Subject: Collaborative arm for our machine-tending cells

Hello,

We build cells in which people and robots share the floor, loading machine tools and stacking cartons. We need a six-axis collaborative arm on its own low pedestal, 400 a year. It is a premium product: smooth handling and a long life matter more than the lowest price.

It must carry 20 kg at 1,700 mm, measured from the shoulder axis to the tool face, with the load's centre up to 100 mm beyond that face. It must also pick as close as 500 mm from the base's axis. The base and the wrist axes should turn at least 300° either way. No joint may be slower than 70°/s, and the three wrist axes need 150°/s. It should return to a point within 0.2 mm.

The arm works without a fence, so it has to notice a push on any of its links. It must hold itself and its load when the power fails. We run two shifts and expect 8,000 working hours before the first gear is changed.

Arm and pedestal together should weigh less than 120 kg, stand on 450 mm square and stay under 2.4 m when upright, without the tool. Our floors already have four M16 anchors on a 250 mm circle. Grippers follow ISO 9409-1-50-4-M6 and plug into two eight-pole M8 sockets at the tool end.

Our cabinet supplies 48 V, 24 V, a stop line and CAN FD through one cable. Typical consumption should be 290 W. No cable may hang outside the arm, and it must meet IP54, as coolant mist is common.

Processes and suppliers are up to you.

Regards,
Cell engineering

**Design reasoning**

**What 20 kg at full stretch asks**

The payload weighs 196 N. With its centre 100 mm beyond the flange it puts 196 × 1.8 = 353 Nm on the shoulder joint, J2. The links add about 280 Nm, an estimate until they are weighed, so J2 sees about 630 Nm. The elbow, J3, sees 196 × 0.955 = 187 Nm plus about 70 Nm of links: 260 Nm.

**Decisions**

1. **Upper arm beside the base, not above it.** To pick at 500 mm, the elbow folds until the two links stand 36° apart. If both lay in one plane, their axes 172 mm from the elbow would be only 2 × 172 × sin 18° = 106 mm apart, where the two radii need about 140 mm. The upper arm therefore runs 282 mm beside the base axis, and the elbow brings the J4 axis back to within 9.9 mm of it. Link lengths are 845, 734 and 121 mm, which add up to 1,700 mm.

2. **A spring carries part of J2's load.** A size 40 strain-wave gear bears 586 Nm on average, less than 630.
   - A larger gear makes the shoulder wider and heavier.
   - A counterweight 250 mm behind the axis would need 269 / (9.81 × 0.25) = 110 kg, nearly the whole mass limit.
   - A die spring inside the upper arm costs little room. A crank fixed to the shoulder draws a crosshead down as the arm leans. With the arm level it gives 128 N/mm × 60 mm × 35 mm = 269 Nm, which leaves J2 about 360 Nm. J2's worst place is 15° above level, where the spring gives 235 Nm: 630 × sin 75° - 235 = about 370 Nm.

3. **Strain-wave gears in cartridges.** Planetary gears have backlash, which works against 0.2 mm at 1.7 m. Each joint is a cartridge with its gear, frameless motor, crossed-roller bearing, brake, encoders and drive board. It is tested on the bench and then screwed into its casting. Four sizes serve six joints:

| Joint | Gear | Steady need, Nm | Lasting / peak, Nm | Brake at output, Nm |
|---|---|---|---|---|
| J1 | 40, 120:1 | none on a level floor | 382 / 802 | 720 |
| J2 | 40, 160:1 | about 370 | 586 / 841 | 960 |
| J3 | 32, 160:1 | 260 | 281 / 484 | 480 |
| J4 | 25, 100:1 | about 50 | 108 / 204 | 220 |
| J5 | 20, 100:1 | about 45 | 52 / 107 | 130 |
| J6 | 20, 100:1 | 20, with the load 100 mm off axis | 52 / 107 | 130 |

   Brake figures are brake torque times ratio, for example 3 × 160 = 480 Nm at J3.

4. **A torque sensor in every joint.** Motor current would cost nothing, but gear friction hides a light push. A windowed aluminium ring holds each gear's circular spline and carries strain gauges. It stands still, so its wires never twist.

5. **Cables through the joints.** A steel tube turns with each output and shields the wires from the motor shaft. The bus is of loose fine-stranded wires, gripped on both sides of a joint so that they twist along the axis. A full turn in J1 twists them by an estimated 1,750° a metre, against 2,020° that the AWG18 wire bears.

6. **Cast links with dry sockets.** The upper-arm tube is Ø134 outside and Ø124 inside at its slimmest. J2's peak and the spring together give 841 + 269 = 1,110 Nm. Over a section modulus of 63,000 mm³ that is 18 MPa, low against the 60 MPa or so that sand-cast A356 bears in fatigue when hardened to T6, a temper the model must still name. Spigots with radial screws join the castings of a link, so they come apart cold. Rubber collars cover the screws.

7. **An open pedestal, because of the anchors.** They stand on a 250 mm circle, under the base's Ø294 foot, where no spanner reaches. A 390 mm floor plate, four posts and a top plate lift the base by 120 mm and leave four open sides. A sheet-steel skirt closes them and lifts for access.

**How each family is made at 400 a year**

- **Nine link castings, A356:** sand-cast round one core each, then machined at the mouths. Die-casting tools would serve only 400 pieces a year each, and the hollow, bent forearm can't be milled in one piece.
- **Cartridge parts:** turned and drilled. 7075 serves for output flanges, torque rings, nuts and the pieces that clamp the main bearings, 6061 for carriers and brackets, steel for shafts and cable tubes. Seats that must run true are cut in one holding, or the second set-up is trued on the first.
- **Six caps, PC-ABS:** injection-moulded, with screw holes drilled in a jig. A foam strip takes up the as-cast lip.
- **Crank:** case-hardened 16MnCr5, because needles run directly on it.
- **Pedestal:** S235, welded, then faced and drilled so that the robot's seat is true.
- **Skirt:** two bent strips of DC01, welded.
- **Bought:** gears, motors, bearings, brakes, encoders, seals, die spring, connectors and screws.

**Wires and stopping**

- One M23 connector at the back takes the cabinet's cable. Wires pass from drive to drive.
- J3's board fuses the supply to the smaller wrist wires.
- On a stop the drives brake the arm, then springs close the brakes. If the stop line drops, the brakes close at once.

**Order of assembly**

1. Build and test the cartridges.
2. Fit J1 into the base from above, close the base from below, and screw the pedestal under it.
3. Lower the skirt.
4. Add shoulder, J2, upper-arm root, crank and spring; set 20 mm of preload.
5. Add tube, elbow, J3, J4, forearm and wrist. In steps 4 and 5, thread each bus section as the next drive is fitted.
6. Fit tool board, tool plate, gaskets and caps; calibrate.

On site the skirt is lifted to reach the anchor nuts. To service J1 or J2 the upper arm comes off whole, with its spring loaded. It must hang upright from a hoist before J2's last link screws come out, or it falls, and stay upright while the crank is drawn from the shoulder: only there does the spring's 128 × 20 = 2,560 N pull straight through the crank's axis and can't swing it round. The crank's web is cut down to a cheek so that a driver reaches J2's link screws.

**Check against the brief**

| Target | Verdict |
|---|---|
| 20 kg at 1,700 mm, centre 100 mm out | To be tested. The other drives' lasting torques suffice; J3 is tightest, 260 of 281 Nm, too close to call on estimated links. Their weights must be summed before release: above 281 - 187 = 94 Nm of links, J3 needs the size 40 gear. Main bearings need the supplier's check at 1,110 Nm of tilt |
| Pick at 500 mm | Met with the tool pointing down: J3 needs 144° of its 160° |
| 300° at base and wrist | Met: 360° |
| 70 and 150°/s | 80 and 180°/s by design; to be tested under load |
| Return within 0.2 mm | To be tested |
| Notice a push on any link | Missed for a push aimed straight through the joint axes, such as one on the shoulder towards the base's axis: it gives no torque to sense. Other pushes are felt; thresholds to be tested. A force-measuring ring must go between base and pedestal, where every push arrives; it costs height, weight and some stiffness. The moving arm's own forces arrive there too, so the ring's threshold is to be tested at full speed |
| Hold without power | Met by calculation; least margin at J3, 480 / 260 = 1.8 |
| 8,000 hours | Missed if J3 works steadily at full load with the forearm level: 10,000 × (178 / 260)³ = 3,200 h at 2,000 rpm. Mixed cycles must keep J3's cubic mean under 192 Nm. Cells that can't need a size 40 gear at J3, 10,000 × (382 / 260)³ = 31,700 h, with a wider, heavier elbow for J2 to carry. J2's life must be checked with it: its gear lasts 8,000 h up to 382 × ∛1.25 = 411 Nm, and already carries about 370 |
| Under 120 kg | 107 kg, estimated. The measuring ring and any size 40 gear at J3 must fit into the other 13 kg |
| 450 mm square | Met: 390 mm |
| Under 2.4 m | Met: 120 + 344 + 1,700 = 2,164 mm |
| M16 anchors, tool face, M8 sockets | Met: four Ø18 holes on a 250 mm circle; four M6 on a 50 mm circle, with Ø63 boss, Ø31.5 recess and Ø6 pin hole; two eight-pole sockets |
| Cabinet's supply, one cable, none outside | Cable met: one M23 connector takes all four supplies, and the wires run inside. Supply open: the buyer must say whether the cabinet gives 40 A peaks at 48 V, absorbs braking energy, bridges a mains failure while the brakes close, and on a stop opens the stop line only once the arm stands still, or after 0.5 s at the latest |
| 290 W typical | To be tested |
| IP54 | Seals at every joint and cap; to be tested. Collars, gaskets and cap washers are EPDM, which swells in oily coolant mist: they must change to NBR. The PC-ABS caps must be tried in the cells' coolant for stress cracks |
| 400 a year, premium | Processes suit the volume; not costed |

**Trade-offs I accept**

- J5 holds 20 kg with the flange axis level only up to about 135 mm beyond the flange. A larger gear would thicken the wrist.
- Each tool socket gives only 1 A at 24 V.
- Small voids may form in the forearm's bend and in the upper-arm tube, so the first castings are X-rayed there.

**Not yet in the model that follows**

- Push sensing under the base: no arm is released without it.
- J3's gear: the buyer must say whether any cell exceeds 192 Nm. The tooling for the castings and caps on both sides of J3 waits for the answer and for the links' weights.
- Materials: temper T6 for the A356 castings, and NBR for collars, gaskets and cap washers.

design.py (build123d, millimetres) builds the pieces and their assembly, and ends with product, the parts list, where each made piece names the folder of its shop programs. Part 1 of 4:

FILE: design.py
"""Six-axis collaborative arm for 20 kg at 1,700 mm, with a torque sensor in each joint and a spring compensator on J2, on a low pedestal."""

import math
from functools import cache
from typing import NamedTuple

from build123d import *


# ---------------------------------------------------------------- Axes
SHOULDER_HEIGHT, UPPER_ARM, FOREARM, HAND, WRIST_OFFSET = 344.3, 845, 734, 121, 9.9
POSE = (-2.5, -23, -103, -11, 50, 0)  # J1 to J6, from the arm standing straight up
RANGES = (360, 125, 160, 360, 360, 360)  # degrees each way
SPEEDS = (100, 80, 100, 180, 180, 180)  # degrees a second
RATIOS = (120, 160, 160, 100, 100, 100)
J1_FACE, J1_SEAM = 236, 208  # above the mounting face
J2_FACE, J3_FACE, ARM_OFFSET = 178, 172, 282  # beside the base axis
J4_FACE, FOREARM_OFFSET = 128, 205  # along the forearm from J3; beside J4
J5_FACE, J6_FACE = 103, 70  # from the wrist centre
ROOT_NECK, ELBOW_NECK, WRIST_NECK = 152, 172, 92  # from a joint's axis to the mouth of its socket

# ---------------------------------------------------------------- Fits and threads
JOINT_GAP = 1.5  # between two housings that turn on each other
SNUG, SLIP, BOND, PRESS, PLAY = 0.02, 0.04, 0.06, 0.04, 0.2  # on the diameter: the flexspline's or an encoder's pilot, other pilot, bonded seat, press fit, milled seat
CENTRING = 0.01  # how tight each pilot between wave generator and circular spline is: none has play, and the outer piece goes on warm
NIP = 0.15  # the gap that stays under each clamp of a main bearing, whose rings are up to 0.075 under their width
LEAD_IN = 0.5
EDGE_BREAK, SHEET_BREAK = 0.5, 0.3  # on cut edges that a hand meets: milled, and brushed on sheet
PITCH = {2: 0.4, 2.5: 0.45, 3: 0.5, 4: 0.7, 5: 0.8, 6: 1, 8: 1.25, 10: 1.5, 12: 1.75, 16: 2}
CLEARANCE = {2: 2.4, 2.5: 2.9, 3: 3.4, 4: 4.5, 5: 5.5, 6: 6.6, 8: 9, 10: 11, 12: 13.5}
CAP_HEAD = {2: 3.8, 2.5: 4.5, 3: 5.5, 4: 7, 5: 8.5, 6: 10, 8: 13, 10: 16}  # ISO 4762
SUNK_HEAD = 2.24  # ISO 10642, times the thread
SCREW_LENGTHS = (4, 5, 6, 8, 10, 12, 14, 16, 18, 20, 22, 25, 30, 35, 40, 45, 50)
NOT_STOCKED = {(2.5, 20)}  # thread and length: too like the next length to tell apart at the bench, and that one serves
DRILL_POINT = 140


# ---------------------------------------------------------------- Joint cartridges: four sizes
class Size:
    """One size of joint cartridge. Its z runs from the output face back to the drive board."""

    def __init__(s, number, **sizes):
        s.number = number
        s.__dict__.update(sizes)
        s.z_main_end = s.nose + s.main_w
        s.z_flange_back = s.z_main_end - 1.5
        s.z_torque = s.z_main_end - PILOT
        s.z_carrier = s.z_main_end + s.torque_flange
        s.z_seat = s.z_carrier + s.carrier_flange
        s.z_cup = s.z_main_end + s.plate_t
        s.z_spline = s.z_cup + s.cup_l
        s.z_gear_end = s.z_spline + s.spline_w
        s.z_web = s.z_gear_end + 1.5
        s.z_seal = s.z_web + 1
        s.z_washer = s.z_seal + SHAFT_SEAL_W + 0.3
        s.z_front_bearing = s.z_washer + WASHER_T
        s.z_motor = s.z_front_bearing + BALL_W - 1
        s.z_stack = s.z_motor + 1 + s.end_turn
        s.z_stack_end = s.z_stack + s.stack
        s.z_motor_end = s.z_stack_end + s.end_turn + 1
        s.z_carrier_end = s.z_motor_end + PILOT
        s.z_brake = s.z_carrier_end + BRAKE_SEAT_T
        s.z_rear_bearing = s.z_brake - BALL_W
        s.z_hub_end = s.z_brake + BRAKE_HUB_L
        s.z_brake_end = s.z_brake + s.brake_l
        s.z_ring = s.z_brake_end + 0.5
        s.z_shaft_end = s.z_brake_end + 4
        s.z_tracks = s.z_shaft_end + 4
        s.z_bracket = s.z_tracks + READ_GAP + READER_T
        s.z_board = s.z_bracket + BRACKET_T + SPACER_L
        s.z_tube_bearing = s.z_bracket - 0.5
        s.z_tube_end = s.z_tube_bearing + s.thin_w
        s.hub_d, s.rotor_bore, s.nut_thread, s.end_thread, s.end_d = s.shaft_d - 2, s.shaft_d + 6, s.shaft_d + 5, s.shaft_d - 3, s.shaft_d - 6
        s.inner_shoulder, s.outer_shoulder = s.shaft_d + 3.5, s.ball_d - 4
        s.shaft_bore, s.shaft_seal_d, s.tube_seal_d, s.seal_d = s.tube_d + 1, s.shaft_d + 7, s.tube_d + 10, s.flange_d + 10
        s.main_seat = s.main_d - round(s.main_d / 3000, 2)  # the aluminium keeps its hold on the steel ring until both are 30 K warmer
        s.torque_d = s.spline_d + 2 * s.torque_wall
        s.pillar_pcd, s.brake_pcd = (s.stator_d + s.motor_d) / 2, s.brake_d - 2 * s.small_screw - 1
        s.track_d, s.reader_d, s.gauge_lead_r = s.shaft_d + 14, s.shaft_d + 28, s.bell_bore / 2 - 1.7
        s.board = LARGE_BOARD if number > 25 else SMALL_BOARD


class Board(NamedTuple):
    name: str
    d: float
    bore: float
    pcd: float
    screw: float
    sink_d: float = 0  # the bracket's hub, which cools it
    pad: tuple = ()  # length, width and y of the thermal pad under its transistors
    grip_rise: float = 0  # how far the liner carries its grommet out, which lengthens the stretch of the bus that twists


LARGE_BOARD, SMALL_BOARD = Board("Large drive board", 112, 34, 102, 3, 74, (38, 12, 26)), Board("Small drive board", 82, 15, 73, 2.5, 40, (26, 10, 14), 12)
TOOL_BOARD = Board("Tool board", 72, 14, 64, 2.5)
BOARD_T, PILOT, LINK_PILOT = 1.6, 2, 3
BALL_W, SHAFT_SEAL_W, WASHER_T, BRAKE_SEAT_T, BRAKE_SEAT_RIM, SHAFT_FLAT = 7, 4, 1.2, 8, 3, 0.8
BRAKE_HUB_L, HUB_TEETH, NUT_L, FINE_PITCH, RELIEF_W, RELIEF_DEPTH, RING_SCREW = 9, 12, 5, 1, 2, 0.8, (2, 8)
GENERATOR_NUT_L = NUT_L + 1 + SHAFT_SEAL_W
WASHER_STRIP, WASHER_DRAWN, JOURNAL_FIT = 0.4, 1.5, 0.01  # the journals are k5
READ_GAP, READER_T, READER_PILOT, BRACKET_T, SPACER_L = 0.5, 3.5, 1, 3, 5
SINK_T, PAD_T, LINER_Z = 7, 1.25, 5.5  # the hub ends 1 under the board
LINER_TAPER = 1 / 30  # a degree of draft a side
PEG_D, PEG_L, PEG_OUT, EAR_W = 3, 3, 9, 7  # the peg that keeps a cable liner from turning stands on an ear, so far outside the board's bore
SEAL_RAMP = (1.2, 2)  # leads the output seal's lip on to its track: off the diameter, and length
WEB_T, LEAD_HOLE, GAUGE_LEAD_D, SEAT_PIN, LINK_PIN = 5, 3, 2.5, 4, 6  # the last two: how far a cartridge's dowels stand in its casting and in the next link
DOWEL_FLOAT = 0.5  # the torque ring's slot leaves the carrier's dowel so much room inward and outward
O_RING, TOOL_O_RING, WINDOWS = 1.5, 1, 16
SEAL_CHAMFER = {O_RING: 2, TOOL_O_RING: 1.4}  # a cord in such a corner is squeezed by a sixth
PILLAR_ANGLE, BRAKE_ANGLE, BOARD_ANGLE = 30, 90, 60  # the first of three
LEAD_ANGLES = {"motor": 90, "brake": 210, "encoder": 248, "torque": 330}
BOARD_NOTCH = 6  # radius of the notches that the leads pass

SIZE_40 = Size(
    40, main_bore=120, main_d=150, main_w=16, nose=9, flange_d=130, clamp_pcd=108, clamp_screw=5, plate_t=4,
    pilot_d=72, link_pcd=100, link_screw=8, link_count=12, link_t=14, dowel=6, dowel_l=18,
    ring_d=180, ring_pcd=165, ring_screw=6, ring_count=12, small_screw=4,
    spline_d=135, spline_w=17, spline_pilot=110, spline_pcd=122, spline_screw=6, spline_count=16,
    cup_d=102, cup_l=34, boss_d=64, boss_t=5, boss_pcd=50, boss_screw=8, boss_count=10, boss_bore=38,
    torque_flange=5, torque_wall=3, torque_rim=10, window=16, carrier_flange=7, bell_bore=144, bell_d=150, motor_d=131,
    stator_d=115, rotor_d=74, stack=26, end_turn=7, shaft_d=45, ball_d=58, tube_d=35, tube_bore=32, brake_d=104, brake_l=18,
    thin_d=44, thin_w=5, pillar_af=10, motor_nm=6, brake_nm=6, grams=dict(gear=1700, main=720, motor=1430, brake=900, ball=40))
SIZE_32 = Size(
    32, main_bore=90, main_d=130, main_w=16, nose=8, flange_d=105, clamp_pcd=80, clamp_screw=4, plate_t=3.5,
    pilot_d=56, link_pcd=76, link_screw=6, link_count=12, link_t=12, dowel=5, dowel_l=16,
    ring_d=156, ring_pcd=142, ring_screw=5, ring_count=12, small_screw=3,
    spline_d=110, spline_w=14, spline_pilot=89, spline_pcd=99, spline_screw=5, spline_count=16,
    cup_d=82, cup_l=28, boss_d=52, boss_t=4, boss_pcd=40, boss_screw=6, boss_count=12, boss_bore=29,
    torque_flange=4, torque_wall=2.5, torque_rim=8, window=14, carrier_flange=6, bell_bore=120, bell_d=126, motor_d=112,
    stator_d=100, rotor_d=62, stack=22, end_turn=6, shaft_d=35, ball_d=47, tube_d=25, tube_bore=22, brake_d=88, brake_l=17,
    thin_d=32, thin_w=4, pillar_af=8, motor_nm=3.4, brake_nm=3, grams=dict(gear=890, main=750, motor=900, brake=600, ball=27))
SIZE_25 = Size(
    25, main_bore=70, main_d=100, main_w=13, nose=7, flange_d=80, clamp_pcd=60, clamp_screw=4, plate_t=3,
    pilot_d=40, link_pcd=54, link_screw=6, link_count=8, link_t=9, dowel=4, dowel_l=14,
    ring_d=122, ring_pcd=111, ring_screw=4, ring_count=8, small_screw=3,
    spline_d=85, spline_w=10, spline_pilot=67, spline_pcd=75, spline_screw=4, spline_count=16,
    cup_d=62, cup_l=24, boss_d=40, boss_t=3.5, boss_pcd=30, boss_screw=5, boss_count=10, boss_bore=22.5,
    torque_flange=3.5, torque_wall=2, torque_rim=7, window=12, carrier_flange=6, bell_bore=95, bell_d=101, motor_d=88,
    stator_d=76, rotor_d=48, stack=20, end_turn=5, shaft_d=30, ball_d=42, tube_d=20, tube_bore=17, brake_d=70, brake_l=16,
    thin_d=27, thin_w=4, pillar_af=5.5, motor_nm=1.7, brake_nm=2.2, grams=dict(gear=420, main=350, motor=490, brake=340, ball=24))
SIZE_20 = Size(
    20, main_bore=50, main_d=80, main_w=13, nose=7, flange_d=60, clamp_pcd=43, clamp_screw=3, plate_t=3,
    pilot_d=30, link_pcd=40, link_screw=4, link_count=8, link_t=8, dowel=3, dowel_l=14,
    ring_d=103, ring_pcd=92, ring_screw=4, ring_count=8, small_screw=2.5,
    spline_d=70, spline_w=7.5, spline_pilot=54, spline_pcd=62, spline_screw=3, spline_count=16,
    cup_d=50, cup_l=21.5, boss_d=32, boss_t=3, boss_pcd=24, boss_screw=4, boss_count=10, boss_bore=17.5,
    torque_flange=3, torque_wall=2, torque_rim=6, window=10, carrier_flange=5, bell_bore=77, bell_d=82, motor_d=70,
    stator_d=60, rotor_d=39, stack=18, end_turn=4.5, shaft_d=25, ball_d=37, tube_d=15, tube_bore=12, brake_d=56, brake_l=15,
    thin_d=21, thin_w=4, pillar_af=5, motor_nm=0.8, brake_nm=1.3, grams=dict(gear=280, main=270, motor=270, brake=190, ball=21))
JOINT_SIZES = (SIZE_40, SIZE_40, SIZE_32, SIZE_25, SIZE_20, SIZE_20)
# N m, lasting and peak. The first is within motor x ratio x 0.75 and the gear's limit on average torque (586, 586, 281, 140, 64, 64), the second is
# the gear's repeated peak. For 10,000 hours at 2,000 rpm the cubic mean over a cycle stays under 382, 382, 178, 87, 52 and 52.
TORQUES = ((382, 802), (586, 841), (281, 484), (108, 204), (52, 107), (52, 107))


# ---------------------------------------------------------------- Holes
class Bore(NamedTuple):
    """A drilled hole. Its place lies on the face that the drill enters, with z pointing out."""

    place: Location
    d: float
    depth: float
    blind: bool = False
    thread: float = 0
    pitch: float = 0
    thread_depth: float = 0
    counterbore: tuple = ()
    countersink: float = 0
    reamed: bool = False


FLIP = Rot(0, 180, 0)


def polar(r, angle, z=0):
    return Vector(r * math.cos(math.radians(angle)), r * math.sin(math.radians(angle)), z)


def circle_of(pcd, count, z, way=1, start=None):
    """Places on a pitch circle that look along +z or -z; the first stands half a step from x."""
    start = 180 / count if start is None else start
    return [Pos(polar(pcd / 2, start + k * 360 / count, z)) * (FLIP if way < 0 else Pos()) for k in range(count)]


def radial(d, count, z, start=None):
    """Places round a cylinder that look outward."""
    start = 180 / count if start is None else start
    return [Rot(0, 0, start + k * 360 / count) * Pos(d / 2, 0, z) * Rot(0, 90, 0) for k in range(count)]


def screw_length(thread, grip, engaged=1.35):
    return next(n for n in SCREW_LENGTHS if n >= grip + engaged * thread and (thread, n) not in NOT_STOCKED)


def tap_depth(thread, grip):
    """The tap goes two pitches past the screw's tip."""
    return math.ceil(screw_length(thread, grip) - grip + 2 * PITCH[thread])


def clear(places, thread, depth, head="", sink=0):
    counterbore = (math.ceil(2 * CAP_HEAD[thread] + 1) / 2, sink or thread + 0.5) if head == "cap" else ()
    return [Bore(p, CLEARANCE[thread], depth, counterbore=counterbore, countersink=SUNK_HEAD * thread * (head == "sunk")) for p in places]


def tapped(places, thread, depth, blind=False, pitch=0):
    pitch = pitch or PITCH[thread]
    return [Bore(p, round(thread - pitch, 2), depth + 3 * pitch * blind, blind, thread, pitch, depth) for p in places]


def reamed(places, d, depth, blind=False):
    return [Bore(p, d, depth, blind, reamed=True) for p in places]


def plain(places, d, depth):
    return [Bore(p, d, depth) for p in places]


def seat_dowel(s, z):
    """The dowel that clocks torque ring and carrier in their casting, so that a cartridge brings its zero with it from the bench."""
    return circle_of(s.ring_pcd, 1, z, -1, 360 / s.ring_count)


def link_dowel(s):
    """The dowel that clocks a link on its output flange."""
    return circle_of(s.link_pcd, 1, 0, -1, 90)


def link_holes(s):
    """What any link has where it is screwed to an output flange."""
    return clear(circle_of(s.link_pcd, s.link_count, 0, -1), s.link_screw, s.link_t) + reamed(link_dowel(s), s.dowel, s.link_t)


# ---------------------------------------------------------------- The mouths of the castings
# Each lies with z pointing into its casting. "metal" is the half section that is cast round it, "bores" what is milled away,
# both as (diameter, z) and, where a third number stands, a chamfer (positive) or a radius (negative).
STOCK, OVERRUN, FAR = 2.5, 10, 330
TRIM_W, TRIM_T = 8, 3  # the rings at the joint gaps
COLLAR_T, COLLAR_STRETCH = 3, 0.02
SPIGOT_PLAY = 0.0005  # of the diameter


class Seat:
    """Takes a joint cartridge; trim_d is the outside of its trim ring."""

    lead_in = LEAD_IN

    def __init__(self, place, size, mouth_d, trim_d=0):
        self.place, self.size, self.mouth_d, self.trim_d = place, size, mouth_d, trim_d
        self.face = JOINT_GAP
        bore, throat, back = size.ring_d + BOND, size.bell_d + 1, size.z_seat + 2 * size.ring_screw + 2
        self.bores, self.back = [(bore, size.z_seat), (throat, back + 1)], back
        self.step = (trim_d - 2 * TRIM_T, JOINT_GAP + TRIM_W) if trim_d else None
        self.metal = [(bore - 2 * STOCK, -2 * OVERRUN), (bore - 2 * STOCK, size.z_seat - STOCK, -3), (throat - 2 * STOCK, size.z_seat - STOCK),
                      (throat - 2 * STOCK, back), (bore + 4, back, -4), (FAR, back + (FAR - bore) / 4), (FAR, -2 * OVERRUN)]
        self.holes = tapped(circle_of(size.ring_pcd, size.ring_count, size.z_seat, -1), size.ring_screw, back - size.z_seat + 2, blind=True)
        self.holes += reamed(seat_dowel(size, size.z_seat), size.dowel, SEAT_PIN + 1, blind=True)


class Flange:
    """Is screwed to the output of a cartridge; floor: its thickness round the boss; skirt: how far the casting's wall reaches past that face."""

    lead_in = LEAD_IN

    def __init__(self, place, size, mouth_d, floor, skirt=0):
        self.place, self.size, self.mouth_d = place, size, mouth_d
        self.face, self.step = -skirt, None
        self.boss_d, self.floor, self.pad_d = size.link_pcd + CAP_HEAD[size.link_screw] * 1.3, floor, size.flange_d + 6
        self.bores = [(size.pilot_d, size.link_t + STOCK + 1)]
        core, top = size.pilot_d - 2 * STOCK, size.link_t + STOCK
        front = [(FAR, 2), (self.pad_d, 2), (self.pad_d, -STOCK), (core, -STOCK)] if skirt else [(FAR, -2 * OVERRUN), (core, -2 * OVERRUN)]
        rise = mouth_d - 22
        self.metal = [(core, top), (self.boss_d, top), (self.boss_d, self.floor, -2), (rise, self.floor, -5), (FAR, self.floor + (FAR - rise) / 2), *front]
        self.holes = link_holes(size)


class Socket:
    """Takes a spigot, with an O-ring in its chamfer and a ring of sunk screws under a rubber collar; floor: depth of a shoulder inside.
    The joint is dry and comes apart cold. The screws draw the two walls together, and with the spigot's shoulder home their friction carries 1.6 times the peak moment or more."""

    lead_in = SEAL_CHAMFER[O_RING]

    def __init__(self, place, neck_d, bore, length, screw, count, floor=0):
        self.place, self.neck_d, self.bore, self.length, self.screw, self.count = place, neck_d, bore, length, screw, count
        self.face, self.mouth_d, self.step = 0, neck_d + 2 * COLLAR_T, (neck_d, length)
        self.spigot_d, self.wall = bore - round(bore * SPIGOT_PLAY, 2), (neck_d - bore) / 2
        self.spigot_bore = bore - 4 * screw
        self.bores = [(bore, floor or length + STOCK + 3)]
        core = bore - 2 * STOCK
        inner = [(core, floor - STOCK, -2), (core - 10, floor - STOCK), (core - 10, floor + 4)] if floor else [(core, length)]
        self.metal = [(core, -2 * OVERRUN), *inner, (neck_d + 8, inner[-1][1] + (neck_d + 8 - inner[-1][0]) / 2), (neck_d + 8, -2 * OVERRUN)]
        self.screws = radial(neck_d - 0.6, count, length / 2)
        self.holes = clear(self.screws, screw, self.wall, "sunk")


class Spigot:
    """Goes into that socket; its place lies on its end face."""

    def __init__(self, place, socket):
        self.place, self.socket = place, socket
        self.face, self.mouth_d, self.step, self.bores = 0, socket.neck_d, (socket.spigot_d, socket.length), []
        self.holes = tapped(radial(socket.spigot_d, socket.count, socket.length / 2), socket.screw, 2 * socket.screw + 0.5)


def barrel_mouth(length):
    return Pos(0, 0, -length)


def branch_mouth(length):
    return Pos(0, length, 0) * Rot(90, 0, 0)


# ---------------------------------------------------------------- The skins of the six capped housings
class Housing:
    """A barrel along z with its cap on top and a branch along y, both symmetric about x = 0.

    barrel: (z, radius) of a turned outline, or rows: sections from one point (y, z) to another, with their half width.
    branch: (y, radius), or branch_rows, blended in by that radius. crown: height, tilt and radius of the domed top. band: y, z, tilt, radius and slope of the cone that bevels it. rounding: of the edge between the two.
    seam: three points (y, z) of the arc along which the cap parts. screws: the y of its two pairs of screws. pull: (y, z) of the way it comes off.
    saddle: points (y, z) of the step in which the branch ends on the barrel. bare_rims: the outside of each mouth, where no ring or collar covers its edge."""

    def __init__(self, name, mouths, wall, seam, screws, barrel=(), rows=(), branch=(), branch_rows=(), blend=0, crown=(), band=(), rounding=0, pull=(0, 1), saddle=(), bare_rims=()):
        self.name, self.mouths, self.wall, self.seam, self.screws = name, mouths, wall, seam, screws
        self.barrel, self.rows, self.branch, self.branch_rows = barrel, rows, branch, branch_rows
        self.blend, self.crown, self.band, self.rounding = blend, crown, band, rounding
        self.pull, self.saddle, self.bare_rims = Vector(0, *pull).normalized(), saddle, bare_rims


def round_row(z, r, y=0, tilt=0):
    across = polar(r, tilt)
    return (y - across.X, z - across.Y, y + across.X, z + across.Y, r)


# A cap seals on a soft foam strip round the casting's lip, which stays as cast: 0.8 either way leaves 15 to 55% of squeeze.
# The strip presses outward all round, so the screws carry none of it.
CAP_WALL, CAP_PLAY, SEAM_GAP, LIP_HEIGHT, LIP_T = 2.8, 2.6, 1.5, 16, 5
CAP_CORNER = 5  # the outside radius where a cap's bevel meets its side; inside it is one wall less
GASKET_W, GASKET_T, GASKET_RISE = 6, 4, 0.5
CAP_SCREW, CAP_SCREW_L, CAP_SCREW_RISE = 3, 10, 11
CAP_WASHER, WASHER_BED = (CAP_SCREW, 8, 3), 0.05  # bore, outside and free thickness; how far the curved lip beds into it
SKIRT, SADDLE_T = J1_FACE - J1_SEAM, 1.5
SHOULDER = Housing(
    "Shoulder", (Flange(barrel_mouth(SHOULDER_HEIGHT - J1_FACE), SIZE_40, 254, 13, SKIRT), Seat(branch_mouth(J2_FACE), SIZE_40, 202, 204)), wall=5.5,
    rows=[round_row(-147, 127.5), round_row(-75, 126), round_row(0, 123), round_row(70, 116), round_row(140, 104)],
    branch_rows=[(30, 76, 30, -106, 106), (85, 84, 85, -104, 105), (140, 96, 140, -102, 103), (J2_FACE + OVERRUN, 101, J2_FACE + OVERRUN, -101, 101.5)],
    blend=9, crown=(101, 10, 750), band=(0, 65, 17, 124, 42), rounding=25,
    seam=[(-126, -116), (0, -24), (112, 94)], screws=(-105, 30))
ROOT = Housing(
    "Root", (Flange(barrel_mouth(ARM_OFFSET - J2_FACE), SIZE_40, 202, 13), Socket(branch_mouth(ROOT_NECK), 184, 170, 26, 6, 24, floor=38)), wall=5.5,
    barrel=[(-114, 101), (-40, 102), (40, 102), (100, 99), (150, 91), (188, 73), (209, 43), (216, 0)],
    branch=[(5, 97), (80, 96), (ROOT_NECK + OVERRUN, 94.5)], blend=10, seam=[(-100, 92), (0, 104), (98, 122)], screws=(-65, 65),
    crown=(211, 0, 400), saddle=[(118, -104), (67, -50), (42, 0), (66, 50), (116, 104)])
ELBOW = Housing(
    "Elbow", (Seat(barrel_mouth(ARM_OFFSET - J3_FACE), SIZE_32, 178, 180), Socket(branch_mouth(ELBOW_NECK), 168, 146, 22, 6, 16)), wall=4.5,
    barrel=[(-120, 88.5), (-60, 90), (0, 89), (50, 84), (88, 73), (113, 55), (125, 30), (128, 0)],
    branch_rows=[(5, 78, 5, -101, 84), (80, 82, 80, -101, 85), (140, 86, 140, -88, 86), (ELBOW_NECK + OVERRUN, 87, ELBOW_NECK + OVERRUN, -87, 87)],
    blend=10, seam=[(-86, 32), (0, 60), (72, 94)], screws=(-55, 42),
    crown=(120, 0, 400), saddle=[(103, -107), (64, -62), (38, -8), (58, 44), (92, 88)])
J4_HOUSING = Housing(
    "J4", (Seat(barrel_mouth(J4_FACE), SIZE_25, 150, 146), Flange(branch_mouth(J3_FACE - WRIST_OFFSET), SIZE_32, 178, 9)), wall=4.5,
    rows=[(-74, -140, 74, -140, 74), (-69, -98, 78, -121, 71), (-61, -44, 85, -106, 67), (-53, 14, 95, -96, 66), (-26, 62, 106, -91, 67),
          (30, 80, 120, -89, 72), (88, 82, 137, -88, 80), (135, 87, 155, -88, 86.5), (176, 89, 176, -89, 89)],
    crown=(69, 20, 500), seam=[(-72, -116), (42, -12), (128, 87)], screws=(-52, 80), pull=(-1, 1))
J5_HOUSING = Housing(
    "J5", (Seat(barrel_mouth(FOREARM_OFFSET - J5_FACE), SIZE_20, 124, 126), Socket(branch_mouth(WRIST_NECK), 128, 114, 18, 5, 8)), wall=4,
    barrel=[(-112, 61), (-60, 66), (0, 69), (50, 66), (88, 57), (114, 42), (127, 22), (130, 0)],
    branch=[(5, 63), (50, 66), (WRIST_NECK + OVERRUN, 67)], blend=8, seam=[(-68, 26), (0, 48), (62, 76)], screws=(-42, 34),
    crown=(124, 0, 300), saddle=[(84, -72), (49, -36), (32, 0), (47, 36), (82, 72)])
J6_HOUSING = Housing(
    "J6", (Seat(barrel_mouth(J6_FACE), SIZE_20, 140), Flange(branch_mouth(J5_FACE), SIZE_20, 124, 7)), wall=4,
    rows=[round_row(-80, 69), round_row(-40, 70), round_row(25, 66), round_row(75, 60), round_row(125, 50)],
    branch_rows=[round_row(0, r, y, -90) for y, r in ((10, 56), (60, 58), (J5_FACE + OVERRUN, 62))],
    blend=8, crown=(112, 6, 300), band=(0, 88, 8, 60, 48), rounding=16,
    seam=[(-70, -42), (0, 6), (62, 76)], screws=(-46, 30), bare_rims=(139.4, 122.2))
HOUSINGS = (SHOULDER, ROOT, ELBOW, J4_HOUSING, J5_HOUSING, J6_HOUSING)
RIBS, RIB_T = 6, 5  # behind each link flange
KEYPAD_D, KEYPAD_T, KEYPAD_STEM = 36, 3.5, 12  # the teaching buttons
KEYPAD_AT = Pos(-69.5, 0, -22) * Rot(0, -90, 0)

# ---------------------------------------------------------------- Upper-arm tube and forearm
ROOT_SOCKET, ELBOW_SOCKET, WRIST_SOCKET = ROOT.mouths[1], ELBOW.mouths[1], J5_HOUSING.mouths[1]
TUBE_L = UPPER_ARM - ROOT_NECK - ELBOW_NECK
TUBE_OUTSIDE = [(0, 88), (14, 78.5), (40, 70.5), (90, 67.5), (160, 67), (260, 68), (420, 72.5), (TUBE_L, 77)]  # z, radius
TUBE_INSIDE = [(0, ROOT_SOCKET.spigot_bore / 2), (40, 65), (90, 62.5), (160, 62), (260, 63), (420, 67.5), (TUBE_L - 25, 70.5)]
TUBE_MOUTHS = (Spigot(Pos(0, 0, -ROOT_SOCKET.length), ROOT_SOCKET), Spigot(Pos(0, 0, TUBE_L + ELBOW_SOCKET.length) * FLIP, ELBOW_SOCKET))
HUB_FLANGE, FOREARM_WALL, FOREARM_END = 2, 4.8, FOREARM - WRIST_NECK
FOREARM_SOCKET = Socket(Pos(0, 0, J4_FACE + HUB_FLANGE), 134, 120, 22, 5, 16)
FOREARM_MOUTHS = (FOREARM_SOCKET, Spigot(Pos(0, FOREARM_OFFSET, FOREARM_END + WRIST_SOCKET.length) * FLIP, WRIST_SOCKET))
FOREARM_ROWS = [round_row(z, r, y, tilt) for z, r, y, tilt in (
    (146, 60, 0, 0), (205, 57, 0, -3), (270, 55, 6, -12), (330, 54.5, 25, -23), (390, 54.5, 60, -33), (450, 54.5, 104, -37),
    (505, 55, 147, -36), (555, 55, 184, -27), (602, 56.5, 202, -11), (FOREARM_END, 66, FOREARM_OFFSET, 0))]
BEAD_AT, BEAD_D, BEAD_W = Pos(0, 184, 555) * Rot(-24, 0, 0), 124, 16
COLLARS = {"Root": (ROOT_SOCKET, 190, 193), "Elbow": (ELBOW_SOCKET, 178, 177, 4), "Forearm": (FOREARM_SOCKET, 144, 140), "Wrist": (WRIST_SOCKET, 134, 142, 4)}  # outside at the mouth and behind; width of a welt

# ---------------------------------------------------------------- Base and pedestal
PLATE_W, PLATE_T, PLATE_R = 390, 15, 6
BOX_W, BOX_H, BOX_R, BOX_T = 320, 105, 11, 2
BOX_SCREW, BOX_SCREW_Y, BOX_LAP = 5, 120, 30
TOP_T, TOP_BORE, TOP_PLAY = 18, 228, 1.5  # with the skirt lifted, the base's cover and board come out between the posts
TOP_W = BOX_W - 2 * BOX_T - 2 * TOP_PLAY  # the skirt lies on the edge that it is screwed to, and is free of the other three
POST_W, POST_T, POST_H, POST_X, POST_Y = 50, 20, BOX_H - TOP_T, 132, 118
ACCESS_D = 22  # the base's screws and their driver pass through the floor plate
ANCHOR_D, ANCHOR_AT = 18, 125
DECK_LAND = 232  # outside this the base's deck is turned, under the shoulder's rim
BASE_TURN, BASE_D, FOOT_D, FOOT_H, FLARE_H, BASE_NECK_D = 45, 248, 294, 11, 90, 198
BASE_WALL, BASE_FLANGE_T, BASE_OPENING, DECK_T = 6, 16, 206, 9
BASE_PCD, BASE_SCREW, BASE_SCREWS, BASE_DOWEL = 250, 10, 8, 8
BASE_DOWEL_L, BASE_PIN = 24, 10  # a round dowel places the base and a diamond pin clocks it; both stand so far in its foot
COVER_D, COVER_T, COVER_RECESS, COVER_PCD, COVER_SCREW, COVER_SCREWS = 226, 1.5, 4, 216, 3, 8
FOAM_T, FOAM_SQUEEZED = 1.5, 1  # the cover's gasket
BASE_SEAT = Seat(Pos(0, 0, J1_FACE) * FLIP, SIZE_40, BASE_NECK_D)
INLET_AT, INLET_BOSS, INLET_WALL, INLET_THREAD, INLET_PITCH = Pos(0, 145, 46) * Rot(-90, 0, 0), 40, 16, 25, 1.5
FLARE = math.degrees(math.atan2((FOOT_D - BASE_D) / 2, FLARE_H - FOOT_H))
LENS_L, LENS_BOTTOM, LENS_TOP, LENS_R, LENS_T, LENS_RISE = 52, 13, 10, 1.6, 10, 40
LENS_AT = Pos(0, -FOOT_D / 2, FOOT_H) * Rot(90 - FLARE, 0, 0) * Pos(0, LENS_RISE, 0)
POCKET_BOTTOM, POCKET_TOP, POCKET_H, POCKET_R, POCKET_FLOOR, POCKET_PCD = 44, 26, 70, 11, 122, 270  # behind the base, for two screws from above
POCKETS = [Rot(0, 0, angle) * Pos(0, -POCKET_FLOOR, BASE_FLANGE_T) * Rot(90, 0, 0) for angle in (135, 225)]
LIGHT_L, LIGHT_W, LIGHT_PITCH, LIGHT_SCREW, LIGHT_SPACER = 50, 18, 42, 2.5, 6
LIGHT_STUD = 5  # of the pillars that stand in the lens; their blind holes stop well short of its face

# ---------------------------------------------------------------- Gravity compensator
# A crank that is fast to the shoulder stands above J2. As the arm leans, its rod draws a crosshead down and squeezes a die spring:
# 128 N/mm x (20 + 40) mm x 35 mm = 269 N m with the arm level. Of the 630 N m that weight and payload ask, J2 so carries 360.
# Along J2, z is 0 on the upper arm's axis.
THROW, ROD_L, ROD_T, ROD_W, EYE_D = 35, 125, 20, 16, 42
PIN_D, NEEDLE_D, WRIST_PIN_L = 25, 33, 42  # NK25/20: it bears 32 kN at rest, three times the rod's 10.3 kN at the end of J2's range
KEEPER_SCREW, KEEPER = 10, (10.5, 30, 2.5)  # ISO 7093
WEB_D, WEB_FRONT, WEB_BACK, PIN_END = 104, -ROD_T / 2 - 1, -26, ROD_T / 2 + 1
CHEEK_D, CHEEK_TIP_D = 60, 32  # the web is cut down to these, round the axis and round the pin, so that a driver reaches J2's link screws
JOURNAL_D, CRANK_BEARING_D, CRANK_BEARING_W = 48, 62, 22  # RNA4908
SLEEVE_D, SLEEVE_FLANGE_D, SLEEVE_FLANGE_T, SLEEVE_END = 80, 116, 10, WEB_BACK - 2
SLEEVE_SCREW, SLEEVE_SCREW_L, SLEEVE_SCREWS = 5, 20, 6  # they bear the spring's preload while the link screws are out
SLEEVE_FOOT = J2_FACE - ARM_OFFSET + SIZE_40.link_t
SHAFT_D, SHAFT_BORE, HEX_AF, HEX_L, GUARD_D, GUARD_L, SET_SCREW = 30, 18, 25, 30, 22, 26, 6
SHAFT_AF = HEX_AF - 0.1  # milled hexagons in broached ones; a set screw at each takes up the play
ANCHOR_T, ANCHOR_EYE, ANCHOR_FOOT_W, ANCHOR_FOOT_H, ARCH_W, ARCH_H = 16, 52, 88, 24, 46, 11
ANCHOR_BOLT = SIZE_40.link_pcd / 2 * math.sin(math.radians(45))  # it shares two of the shoulder's screws
ANCHOR_Z, ANCHOR_DROP = -ARM_OFFSET - ANCHOR_BOLT, SHOULDER_HEIGHT - J1_FACE - SIZE_40.link_t
SEAT_T, SEAT_Z, SEAT_DOWEL, SEAT_DOWEL_R = 12, ROOT_NECK - ROOT_SOCKET.bores[0][1], 4, 81  # from here on, z runs up the arm from J2
GUIDE_D, GUIDE_BORE, GUIDE_Z, GUIDE_BUSH_L, GUIDE_COLLAR, GUIDE_ROOF = 66, 55, 88, 60, 78, 10
CROSSHEAD_D, CROSSHEAD_BELOW, CROSSHEAD_ABOVE, CROSSHEAD_SLOT = 50, 22, 44, ROD_T + 1
PULL_ROD, PULL_ROD_L, PULL_ROD_FOOT, NUT_AF, NUT_H = 16, 370, 23, 24, 14.8
SPRING_D, SPRING_BORE, SPRING_FREE, SPRING_PRELOAD, SPRING_PILOT, SPRING_CAP_T = 63, 38, 305, 20, 36, 12  # ISO 10243
SPRING_Z = GUIDE_Z + 2 * GUIDE_BUSH_L + GUIDE_ROOF
LEAN = math.radians(POSE[1])
ROD_SWING = math.asin(THROW * math.sin(LEAN) / ROD_L)
CROSSHEAD_Z = THROW * math.cos(LEAN) + ROD_L * math.cos(ROD_SWING)
SPRING_L = SPRING_FREE - SPRING_PRELOAD - (THROW + ROD_L - CROSSHEAD_Z)
CONDUIT_D, CONDUIT_WALL, CONDUIT_L, CONDUIT_Y = 16, 1.5, 560, 50
ROOT.mouths[0].holes += tapped(circle_of(SIZE_40.link_pcd, SLEEVE_SCREWS, 0, -1, 0), SLEEVE_SCREW, SIZE_40.link_t)
ROOT_SOCKET.holes += reamed(circle_of(2 * SEAT_DOWEL_R, 1, ROOT_SOCKET.bores[0][1], -1, 90), SEAT_DOWEL, 4, blind=True)

# ---------------------------------------------------------------- Tool flange; its z runs out from the J6 face
TOOL_D, TOOL_BORE, TOOL_BODY_L, TOOL_L, TOOL_SCREW, TOOL_SCREWS = 92, 74, 39, HAND - J6_FACE, 3, 8
TOOL_PCD, TOOL_PILOT, TOOL_DOWEL, TOOL_PIN = (TOOL_D + TOOL_BORE) / 2, 3.5, 3, 3
FACE_PILOT, FACE_RECESS, FACE_DEPTH, FACE_PCD, FACE_SCREW, FACE_DOWEL = 63, 31.5, 6, 50, 6, 6  # ISO 9409-1-50-4-M6
HALO_W, HALO_T, HALO_HOLE = 13, 3, 4
TOOL_SOCKET, TOOL_SOCKET_PITCH, TOOL_SOCKET_SINK = 10, 1, 3
TOOL_SOCKETS = radial(TOOL_D, 8, 27)[1:3]

# ---------------------------------------------------------------- Cable holds
GROMMET_L, GROMMET_GRIP = 6, 0.8
TRUNK_D = {"J1": 4.5, "J2": 4.5, "J3": 3.8, "J4": 3.8, "J5": 3.8, "J6": 2.2}  # the bundle that passes each joint, as it is gripped
CLIP_STUD, CLIP_RISE, CLIP_W = 4, 4.5, 8  # in the wrist end of the forearm
CLIP_AT = FOREARM_MOUTHS[1].place * radial(WRIST_SOCKET.spigot_bore, 1, WRIST_SOCKET.length / 2, 90)[0]
FOREARM_MOUTHS[1].holes += tapped(radial(WRIST_SOCKET.spigot_d, 1, WRIST_SOCKET.length / 2, 90), CLIP_STUD, 2 * WRIST_SOCKET.screw + 0.5)
SOCKETS = {  # radius and angle of each board's sockets
    LARGE_BOARD: {"J1": (45, 20), "J2": (45, 153), "J3": (46, 90), "J4": (47, 205), "J5": (46, 248), "J6": (47, 330), "J7": (47, 279), "J8": (44.5, 130.5)},
    SMALL_BOARD: {"J1": (31, 22), "J2": (31, 154), "J3": (29.5, 90), "J4": (30, 207), "J5": (29, 248), "J6": (30, 330), "J7": (33, 281)},
    TOOL_BOARD: {"J1": (24, 270), "J2": (21, 45), "J3": (21, 135)}}


# ================================================================ Sketches and features that many pieces share
def corners_of(points):
    """For each point of a half section: where its corner begins and ends, its size, and the heading into it."""
    spots = [Vector(p[0] / 2, p[1]) for p in points]
    corners = []
    for k, (p, here) in enumerate(zip(points, spots)):
        size = p[2] if len(p) > 2 else 0
        back, on = (spots[k - 1] - here).normalized(), (spots[(k + 1) % len(spots)] - here).normalized()
        leg = size if size >= 0 else -size / math.tan(math.radians(back.get_angle(on)) / 2)
        corners.append((here + back * leg, here + on * leg, size, -back))
    return corners


def half_section(points):
    """The half section of a round piece, from (diameter, z) or (diameter, z, corner): a positive corner is a chamfer, a negative one a radius."""
    corners = corners_of(points)
    with BuildSketch(Plane.XZ) as sketch:
        with BuildLine():
            for (start, end, size, heading), following in zip(corners, corners[1:] + corners[:1]):
                if size > 0:
                    Line(start, end)
                elif size < 0:
                    TangentArc(start, end, tangent=heading)
                if (following[0] - end).length > 1e-6:
                    Line(end, following[0])
        make_face()
    return sketch.sketch


def ring_points(bore, d, z0, z1, edge=0):
    return [(bore, z0, edge), (d, z0, edge), (d, z1, edge), (bore, z1, edge)]


def ring_section(bore, d, z0, z1, edge=0):
    return half_section(ring_points(bore, d, z0, z1, edge))


def flowing_section(outline, wall):
    """The half section under a curve through (z, radius), moved in by wall; a last radius of 0 closes it as a dome."""
    points = [Vector(r, z) for z, r in outline]
    domed = not outline[-1][1]
    ways = [(points[1] - points[0]).normalized(), Vector(-1, 0)] if domed else None
    curve = Edge.make_spline(points, ways)
    points = [p + curve.tangent_at(p).rotate(Axis.Z, 90) * wall for p in points]
    with BuildSketch(Plane.XZ) as sketch:
        with BuildLine():
            Spline(*points, tangents=ways)
            Polyline(points[0], (0, points[0].Y), *([] if domed else [(0, points[-1].Y)]), points[-1])
        make_face()
    return sketch.sketch


def row_sections(rows, wall):
    """An ellipse for each row, moved in by wall along the normals of the two curves that its ends follow."""
    rails = []
    for first, turn in ((0, -90), (2, 90)):
        points = [Vector(0, *row[first:first + 2]) for row in rows]
        curve = Edge.make_spline(points)
        rails.append([p + curve.tangent_at(p).rotate(Axis.X, turn) * wall for p in points])
    sections, wide = [], all(2 * row[4] > math.dist(row[:2], row[2:4]) + 0.1 for row in rows)
    for a, b, row in zip(*rails, rows):
        with BuildSketch(Plane((a + b) / 2, x_dir=a - b, z_dir=Vector(1, 0, 0).cross(b - a))) as sketch:
            Ellipse((b - a).length / 2, row[4] - wall if wide else min(row[4] - wall, (b - a).length / 2))
        sections.append(sketch.sketch)
    return sections


@cache
def hole_body(d, depth, blind, thread, thread_depth, counterbore, countersink):
    """What drill, tap and counterbore take out; a thread stands at its major diameter."""
    end, wide = -depth - (0 if blind else 0.5), thread or d
    points = [(0, 0.5), (wide, 0.5)]
    if counterbore:
        points = [(0, 0.5), (counterbore[0], 0.5), (counterbore[0], -counterbore[1]), (wide, -counterbore[1])]
    if countersink:
        points = [(0, 0.5), (countersink + 1, 0.5), (wide, (wide - countersink) / 2)]
    if blind:
        points += [(thread, -thread_depth), (d, -thread_depth)] * bool(thread) + [(d, end), (0, end - d / 2 / math.tan(math.radians(DRILL_POINT / 2)))]
    else:
        points += [(wide, end), (0, end)]
    with BuildPart() as body:
        revolve(half_section(points))
    return body.part


def drill(holes):
    """Cuts the holes into the piece that is being built."""
    add([h.place * hole_body(h.d, h.depth, h.blind, h.thread, h.thread_depth, h.counterbore, h.countersink) for h in holes], mode=Mode.SUBTRACT)


def moved(place, holes):
    return [h._replace(place=place * h.place) for h in holes]


def finished(builder, holes=(), section=()):
    """The finished piece; it keeps its holes and its turned section for the programs."""
    piece = builder.part
    piece.holes, piece.section = list(holes), section
    return piece


def spun(points, place=Pos()):
    """A round body about the z of that place."""
    with BuildPart() as body:
        revolve(half_section(points))
    return place * body.part


def milled_from(mouth):
    """All that the mill takes off a casting's mouth: face, step, bores with their lead-in, and a flange's two faces."""
    wide, out = mouth.mouth_d + 12, mouth.face - 2 * OVERRUN
    top = 0 if isinstance(mouth, Flange) else mouth.face
    points = [(0, out), (wide, out)]
    points += [(wide, mouth.step[1]), mouth.step, (mouth.step[0], mouth.face, LEAD_IN)] if mouth.step else [(wide, mouth.face)]
    if top > mouth.face:
        points += [(mouth.pad_d + 4, mouth.face), (mouth.pad_d + 4, top)]
    for k, (d, z) in enumerate(mouth.bores):
        points += [(d, top, 0 if k else mouth.lead_in), (d, z)]
        top = z
    if isinstance(mouth, Flange):
        points[-1:] = [(mouth.size.pilot_d, mouth.size.link_t), (mouth.boss_d + 1, mouth.size.link_t), (mouth.boss_d + 1, top)]
    return spun([*points, (0, top)], mouth.place)


def rim_chamfer(d, place):
    """What is taken off the edge between a milled face and a cast skin of that diameter; z points into the casting."""
    start, reach = d - 2 * EDGE_BREAK, 3 * EDGE_BREAK
    return spun([(start - 2 * reach, -reach), (start + 2 * reach, -reach), (start + 2 * reach, reach)], place)


# ================================================================ Housings, caps and gaskets
def branch_body(h, wall):
    with BuildPart() as body:
        if h.branch:
            revolve(Rot(-90, 0, 0) * Rot(0, 0, 90) * flowing_section(h.branch, wall), Axis.Y)
        else:
            loft(row_sections(h.branch_rows, wall))
    return body.part


def saddle_body(h):
    """A neck stands proud of its barrel, and ends on it in a sweeping step."""
    with BuildPart() as body:
        add(branch_body(h, -SADDLE_T))
        with BuildSketch(Plane.YZ):
            with BuildLine():
                Spline(*h.saddle)
                Polyline(h.saddle[0], (FAR, h.saddle[0][1]), (FAR, h.saddle[-1][1]), h.saddle[-1])
            make_face()
        extrude(amount=FAR, both=True, mode=Mode.INTERSECT)
    return body.part


def hoops(body):
    """The edges that run round a barrel, from its mouth upward."""
    return sorted((e for e in body.edges() if e.bounding_box().size.X > 5), key=lambda e: e.bounding_box().min.Z)


@cache
def skin(h, wall=0.0):
    """The outer body of a housing with its cap, or the body that lies wall inside it."""
    with BuildPart() as body:
        if h.rows:
            loft(row_sections(h.rows, wall))
        else:
            revolve(Rot(0, 0, -90) * flowing_section(h.barrel, wall))
        if h.crown:
            z, tilt, r = h.crown
            with BuildSketch(Plane(Pos(0, 0, z) * Rot(tilt, 0, 0) * Rot(0, 0, -90) * Rot(90, 0, 0))):
                with BuildLine():
                    dome = Bezier((0, -wall), (r / 6, -wall), (r / 3, -wall - r / 18))
                    Polyline(dome @ 1, ((dome @ 1).X, z), (0, z), dome @ 0)
                make_face()
            revolve(axis=Axis(Pos(0, 0, z) * Rot(tilt, 0, 0)), mode=Mode.SUBTRACT)
        if h.band:
            y, z, tilt, r, slope = h.band
            rise, drop = math.tan(math.radians(slope)), wall / math.cos(math.radians(slope))
            add(spun([(r, r / 2 * rise - drop), (3 * r, -r / 2 * rise - drop), (3 * r, r), (r, r)], Pos(0, y, z) * Rot(tilt, 0, 0) * Rot(0, 0, -90)), mode=Mode.SUBTRACT)
        if h.rounding:
            fillet(hoops(body)[-1], h.rounding - wall)
        if h.band and wall < CAP_CORNER:
            fillet(hoops(body)[1], CAP_CORNER - wall)
        if h.blend:
            add(branch_body(h, wall))
            fillet([e for e in body.edges(Select.NEW) if min(e.bounding_box().size) > 5], h.blend + wall)
    return body.part


def seam_arc(h):
    return Edge.make_three_point_arc(*[(0, y, z) for y, z in h.seam])


def above_seam(h, height):
    """All that lies on the cap's side of the seam, from that height on."""
    arc = seam_arc(h)
    return Solid.make_cylinder(arc.radius - height, 2 * FAR, Plane(arc.arc_center - Vector(FAR, 0, 0), x_dir=(0, 0, 1), z_dir=(1, 0, 0)))


@cache
def cap_screws(h):
    """The places of a cap's screws, square to its surface and just below it."""
    arc, places = seam_arc(h), []
    for y in h.screws:
        z = arc.arc_center.Z - math.sqrt((arc.radius - CAP_SCREW_RISE) ** 2 - (y - arc.arc_center.Y) ** 2)
        point, normal = max(skin(h).find_intersection_points(Axis((0, y, z), (1, 0, 0))), key=lambda hit: hit[0].X)
        point -= normal * 0.1
        places += [Plane((side * point.X, point.Y, point.Z), z_dir=(side * normal.X, normal.Y, normal.Z)).location for side in (1, -1)]
    return places


def cap_washers(h):
    """Behind each of them a rubber washer is stuck on the lip; the cap squeezes it, and it seals the hole."""
    lip = skin(h, CAP_WALL + CAP_PLAY)
    depth = lambda p: min((hit - p.position).length for hit, _ in lip.find_intersection_points(Axis(p)))
    return [p * Pos(0, 0, -depth(p) - WASHER_BED) for p in cap_screws(h)]


@cache
def housing_outside(h):
    """The skin up to the seam, and above it the body that fits into the cap."""
    with BuildPart() as body:
        add(skin(h))
        if h.saddle:
            add(saddle_body(h))
        add(above_seam(h, 0) - skin(h, CAP_WALL + CAP_PLAY), mode=Mode.SUBTRACT)
    return body.part

@cache
def housing_room(h):
    """What the sand core leaves hollow: it spares a rim under the seam, the metal round each mouth and the ribs."""
    with BuildPart() as room:
        add(skin(h, h.wall))
        add(above_seam(h, -LIP_T) - skin(h, CAP_WALL + CAP_PLAY + LIP_T), mode=Mode.SUBTRACT)
        for mouth in h.mouths:
            add(spun(mouth.metal, mouth.place) & spun([(0, -FAR), (mouth.mouth_d + 6, -FAR), (mouth.mouth_d + 6, FAR), (0, FAR)], mouth.place), mode=Mode.SUBTRACT)
            if isinstance(mouth, Flange):
                start, end = mouth.boss_d / 2 + 5, mouth.mouth_d / 2 + 1
                with BuildSketch(*[Plane(mouth.place * Rot(0, 0, (k + 0.5) * 360 / RIBS) * Rot(90, 0, 0)) for k in range(RIBS)]):
                    Polygon((start, mouth.floor - 1), (end, mouth.floor - 1), (end, mouth.floor + (end - start) / 2), align=None)
                extrude(amount=RIB_T / 2, both=True, mode=Mode.SUBTRACT)
        for seat in [mouth for mouth in h.mouths if isinstance(mouth, Seat)]:
            add(spun(ring_points(0, seat.size.bell_d + 3, seat.back, seat.size.z_web + 8), seat.place))
        if h is J6_HOUSING:
            add(spun([(0, 5), (KEYPAD_D + 16, 5), (KEYPAD_D + 2, -KEYPAD_T - h.wall), (0, -KEYPAD_T - h.wall)], KEYPAD_AT), mode=Mode.SUBTRACT)
    return room.part


def make_housing(h):
    lip = [p * Pos(0, 0, 0.2 - CAP_WALL - CAP_PLAY) for p in cap_screws(h)]
    holes = [hole for mouth in h.mouths for hole in moved(mouth.place, mouth.holes)] + tapped(lip, CAP_SCREW, LIP_T + (4.5 if h is SHOULDER else 1.5), blind=True)
    if h is J6_HOUSING:
        holes.append(Bore(KEYPAD_AT, KEYPAD_STEM + 0.5, KEYPAD_T + 2 * h.wall, counterbore=(KEYPAD_D + 0.5, KEYPAD_T)))
    with BuildPart() as housing:
        add(housing_outside(h))
        add(above_seam(h, LIP_HEIGHT), mode=Mode.SUBTRACT)
        add(housing_room(h), mode=Mode.SUBTRACT)
        for mouth in h.mouths:
            add(milled_from(mouth), mode=Mode.SUBTRACT)
        for mouth, d in zip(h.mouths, h.bare_rims):
            add(rim_chamfer(d, mouth.place * Pos(0, 0, mouth.face)), mode=Mode.SUBTRACT)
        drill(holes)
    return finished(housing, holes)


def make_cap(h):
    holes = clear(cap_screws(h), CAP_SCREW, CAP_WALL + 0.5, "sunk")
    with BuildPart() as cap:
        add(skin(h))
        add(above_seam(h, SEAM_GAP), mode=Mode.INTERSECT)
        add(skin(h, CAP_WALL), mode=Mode.SUBTRACT)
        drill(holes)
    return finished(cap, holes)


def make_gasket(h):
    """Half round, so that the cap rides over it; drawn square and at its free height"""
    lip = CAP_WALL + CAP_PLAY
    with BuildPart() as gasket:
        add(skin(h, lip - GASKET_T))
        add(above_seam(h, GASKET_RISE) - above_seam(h, GASKET_RISE + GASKET_W), mode=Mode.INTERSECT)
        add(skin(h, lip), mode=Mode.SUBTRACT)
    return gasket.part


def make_trim_ring(seat):
    return make_sleeve(seat.step[0] + PLAY, seat.trim_d, TRIM_W, LEAD_IN)


def collar_section(socket, mouth_d, back_d, welt=0):
    """A band that is stretched over a socket's screws; it ends just short of the casting's step, plain or in a lower welt."""
    bore, end = socket.neck_d * (1 - COLLAR_STRETCH), socket.length - 0.8
    back = [(back_d, end - welt, -0.8), (back_d - 3, end - welt), (back_d - 3.2, end, -0.8)] if welt else [(back_d, end, -1.2)]
    return [(bore, 0), (mouth_d, 0, -1.2), *back, (bore, end)]


def make_collar(name):
    with BuildPart() as collar:
        revolve(half_section(collar_section(*COLLARS[name])))
    return collar.part


# ================================================================ Upper-arm tube and forearm
@cache
def tube_outside():
    low, high = (s.spigot_d / 2 + STOCK for s in (ROOT_SOCKET, ELBOW_SOCKET))
    start, end = -ROOT_SOCKET.length - OVERRUN, TUBE_L + ELBOW_SOCKET.length + OVERRUN
    with BuildPart() as body:
        with BuildSketch(Plane.YZ):
            with BuildLine():
                flank = Spline(*[(r, z) for z, r in TUBE_OUTSIDE])
                Polyline(flank @ 0, flank @ 0 - (0, STOCK), (low, -STOCK), (low, start), (0, start), (0, end), (high, end),
                         (high, TUBE_L + STOCK), flank @ 1 + (0, STOCK), flank @ 1)
            make_face()
        revolve()
    return body.part


@cache
def tube_room():
    low, high = ROOT_SOCKET.spigot_bore / 2, ELBOW_SOCKET.spigot_bore / 2
    start, end = -ROOT_SOCKET.length - OVERRUN, TUBE_L + ELBOW_SOCKET.length + OVERRUN
    with BuildPart() as room:
        with BuildSketch(Plane.YZ):
            with BuildLine():
                flank = Spline(*[(r, z) for z, r in TUBE_INSIDE])
                Polyline(flank @ 0, (low, start), (0, start), (0, end), (high, end), (high, TUBE_L), flank @ 1)
            make_face()
        revolve()
    return room.part


def machined(outside, room, mouths):
    holes = [hole for mouth in mouths for hole in moved(mouth.place, mouth.holes)]
    with BuildPart() as casting:
        add(outside)
        add(room, mode=Mode.SUBTRACT)
        for mouth in mouths:
            add(milled_from(mouth), mode=Mode.SUBTRACT)
        drill(holes)
    return finished(casting, holes)


def make_upper_arm_tube():
    return machined(tube_outside(), tube_room(), TUBE_MOUTHS)


@cache
def forearm_outside():
    socket, spigot = FOREARM_MOUTHS
    end_d, (spigot_d, spigot_l) = 2 * FOREARM_ROWS[-1][4], spigot.step
    with BuildPart() as body:
        loft(row_sections(FOREARM_ROWS, 0))
        neck = socket.neck_d + 2 * STOCK
        add(spun([(0, -OVERRUN), (neck, -OVERRUN), (neck, socket.length - 2), (socket.neck_d - 1, socket.length), (socket.neck_d - 1, socket.length + 4, -4),
                  (100, socket.length + 20), (0, socket.length + 20)], socket.place))
        add(spun([(0, -BEAD_W), (BEAD_D - 24, -BEAD_W), (BEAD_D, -2, -4), (BEAD_D, 4, -4), (BEAD_D - 24, BEAD_W), (0, BEAD_W)], BEAD_AT))
        add(spun([(0, -OVERRUN), (spigot_d + 2 * STOCK, -OVERRUN), (spigot_d + 2 * STOCK, spigot_l - STOCK), (end_d + 1, spigot_l - STOCK),
                  (end_d + 1, spigot_l + 3, -2), (100, spigot_l + 14), (0, spigot_l + 14)], spigot.place))
    return body.part


@cache
def forearm_room():
    socket, spigot = FOREARM_MOUTHS
    bore, length = WRIST_SOCKET.spigot_bore, WRIST_SOCKET.length
    with BuildPart() as room:
        loft(row_sections(FOREARM_ROWS, FOREARM_WALL))
        add(spun([(0, 0), (150, 0), (150, length + 38), (bore - 10, length + 1), (0, length + 1)], spigot.place), mode=Mode.SUBTRACT)
        add(spun([(0, -OVERRUN), (bore, -OVERRUN), (bore, length + 12), (0, length + 12)], spigot.place))
        core = socket.bore - 2 * STOCK
        add(spun([(0, -OVERRUN), (core, -OVERRUN), (core, socket.length + 7), (core - 20, socket.length + 17), (0, socket.length + 17)], socket.place))
    return room.part


def make_forearm():
    return machined(forearm_outside(), forearm_room(), FOREARM_MOUTHS)


def make_forearm_hub():
    """Joins the output of J4 to the forearm's socket"""
    s, socket = SIZE_25, FOREARM_SOCKET
    end = HUB_FLANGE + socket.length
    holes = link_holes(s) + moved(Pos(0, 0, HUB_FLANGE), Spigot(Pos(), socket).holes)
    section = [(s.pilot_d, 0, LEAD_IN), (socket.neck_d, 0, LEAD_IN), (socket.neck_d, HUB_FLANGE), (socket.spigot_d, HUB_FLANGE), (socket.spigot_d, end, 1),
               (socket.spigot_bore, end, LEAD_IN), (socket.spigot_bore, s.link_t), (s.pilot_d, s.link_t, LEAD_IN)]
    with BuildPart() as hub:
        revolve(half_section(section))
        drill(holes)
    return finished(hub, holes, section)


# ================================================================ Pedestal and base
def post_places():
    return [Pos(x, y) for x in (-POST_X, POST_X) for y in (-POST_Y, POST_Y)]


def skirt_screws(x):
    return [Pos(x, y, BOX_H - TOP_T + 8) * Rot(0, 90, 0) for y in (-BOX_SCREW_Y, BOX_SCREW_Y)]


def make_floor_plate():
    with BuildPart() as plate:
        with BuildSketch():
            RectangleRounded(PLATE_W, PLATE_W, PLATE_R)
            with PolarLocations(ANCHOR_AT, 4):  # for M16 floor anchors, under the skirt
                Circle(ANCHOR_D / 2, mode=Mode.SUBTRACT)
            with Locations(circle_of(BASE_PCD, BASE_SCREWS, 0)):
                Circle(ACCESS_D / 2, mode=Mode.SUBTRACT)
        extrude(amount=PLATE_T)
        chamfer(plate.faces().sort_by(Axis.Z)[-1].outer_wire().edges(), EDGE_BREAK)
    return plate.part


def make_pedestal_post():
    with BuildPart() as post:
        with BuildSketch():
            Rectangle(POST_T, POST_W)
        extrude(amount=POST_H)
    return post.part


def make_pedestal_top():
    """The robot's seat is faced, and all holes are made, after the pedestal is welded."""
    holes = reamed(circle_of(BASE_PCD, 2, TOP_T, 1, BASE_TURN), BASE_DOWEL, TOP_T) + clear(circle_of(BASE_PCD, BASE_SCREWS, TOP_T), BASE_SCREW, TOP_T)
    holes += tapped([Pos(0, 0, TOP_T - BOX_H) * p for p in skirt_screws(BOX_W / 2 - BOX_T)], BOX_SCREW, tap_depth(BOX_SCREW, BOX_T), blind=True)
    holes += tapped(pocket_screws(TOP_T, 1, BASE_TURN), BASE_SCREW, TOP_T)
    with BuildPart() as top:
        with BuildSketch():
            with Locations((TOP_PLAY, 0)):
                RectangleRounded(TOP_W, TOP_W, BOX_R - BOX_T)
            Circle(TOP_BORE / 2, mode=Mode.SUBTRACT)
        extrude(amount=TOP_T)
        chamfer(top.faces().sort_by(Axis.Z)[-1].outer_wire().edges(), EDGE_BREAK)
        drill(holes)
    return finished(top, holes)


def make_skirt(front):
    """The yellow box is bent from two strips, which are welded together on its two far sides."""
    seam = BOX_W / 2 - BOX_LAP
    holes = clear(skirt_screws(BOX_W / 2), BOX_SCREW, BOX_T) if front else []
    with BuildPart() as skirt:
        with BuildSketch():
            RectangleRounded(BOX_W, BOX_W, BOX_R)
            RectangleRounded(BOX_W - 2 * BOX_T, BOX_W - 2 * BOX_T, BOX_R - BOX_T, mode=Mode.SUBTRACT)
            with Locations((seam, -seam)):
                Rectangle(BOX_W, BOX_W, align=(Align.MAX, Align.MIN), mode=Mode.SUBTRACT if front else Mode.INTERSECT)
        extrude(amount=BOX_H)
        chamfer([e for e in skirt.edges().group_by(Axis.Z)[-1] if e.length > 2 * BOX_T], SHEET_BREAK)
        if front:
            drill(holes)
    return finished(skirt, holes)


@cache
def base_outside():
    deck, top = J1_SEAM - JOINT_GAP, J1_FACE + OVERRUN
    with BuildPart() as body:
        revolve(half_section([(0, -OVERRUN), (FOOT_D, -OVERRUN), (FOOT_D, FOOT_H, -20), (BASE_D, FLARE_H), (BASE_D, deck + STOCK, -1.5),
                              (BASE_NECK_D, deck + 7, -4), (BASE_NECK_D, top), (0, top)]))
        add(spun([(0, STOCK), (INLET_BOSS, STOCK), (INLET_BOSS, -30), (0, -30)], INLET_AT))
    return body.part


def pocket_outline(wall=0):
    with BuildSketch() as outline:
        Polygon((-POCKET_BOTTOM / 2, 0), (POCKET_BOTTOM / 2, 0), (POCKET_TOP / 2, POCKET_H), (-POCKET_TOP / 2, POCKET_H), align=None)
        fillet(outline.vertices(), POCKET_R)
        if wall:
            offset(amount=wall)
    return outline.sketch


def pocket_screws(z, way=1, turn=0):
    return circle_of(POCKET_PCD, 4, z, way, 45 + turn)[:2]
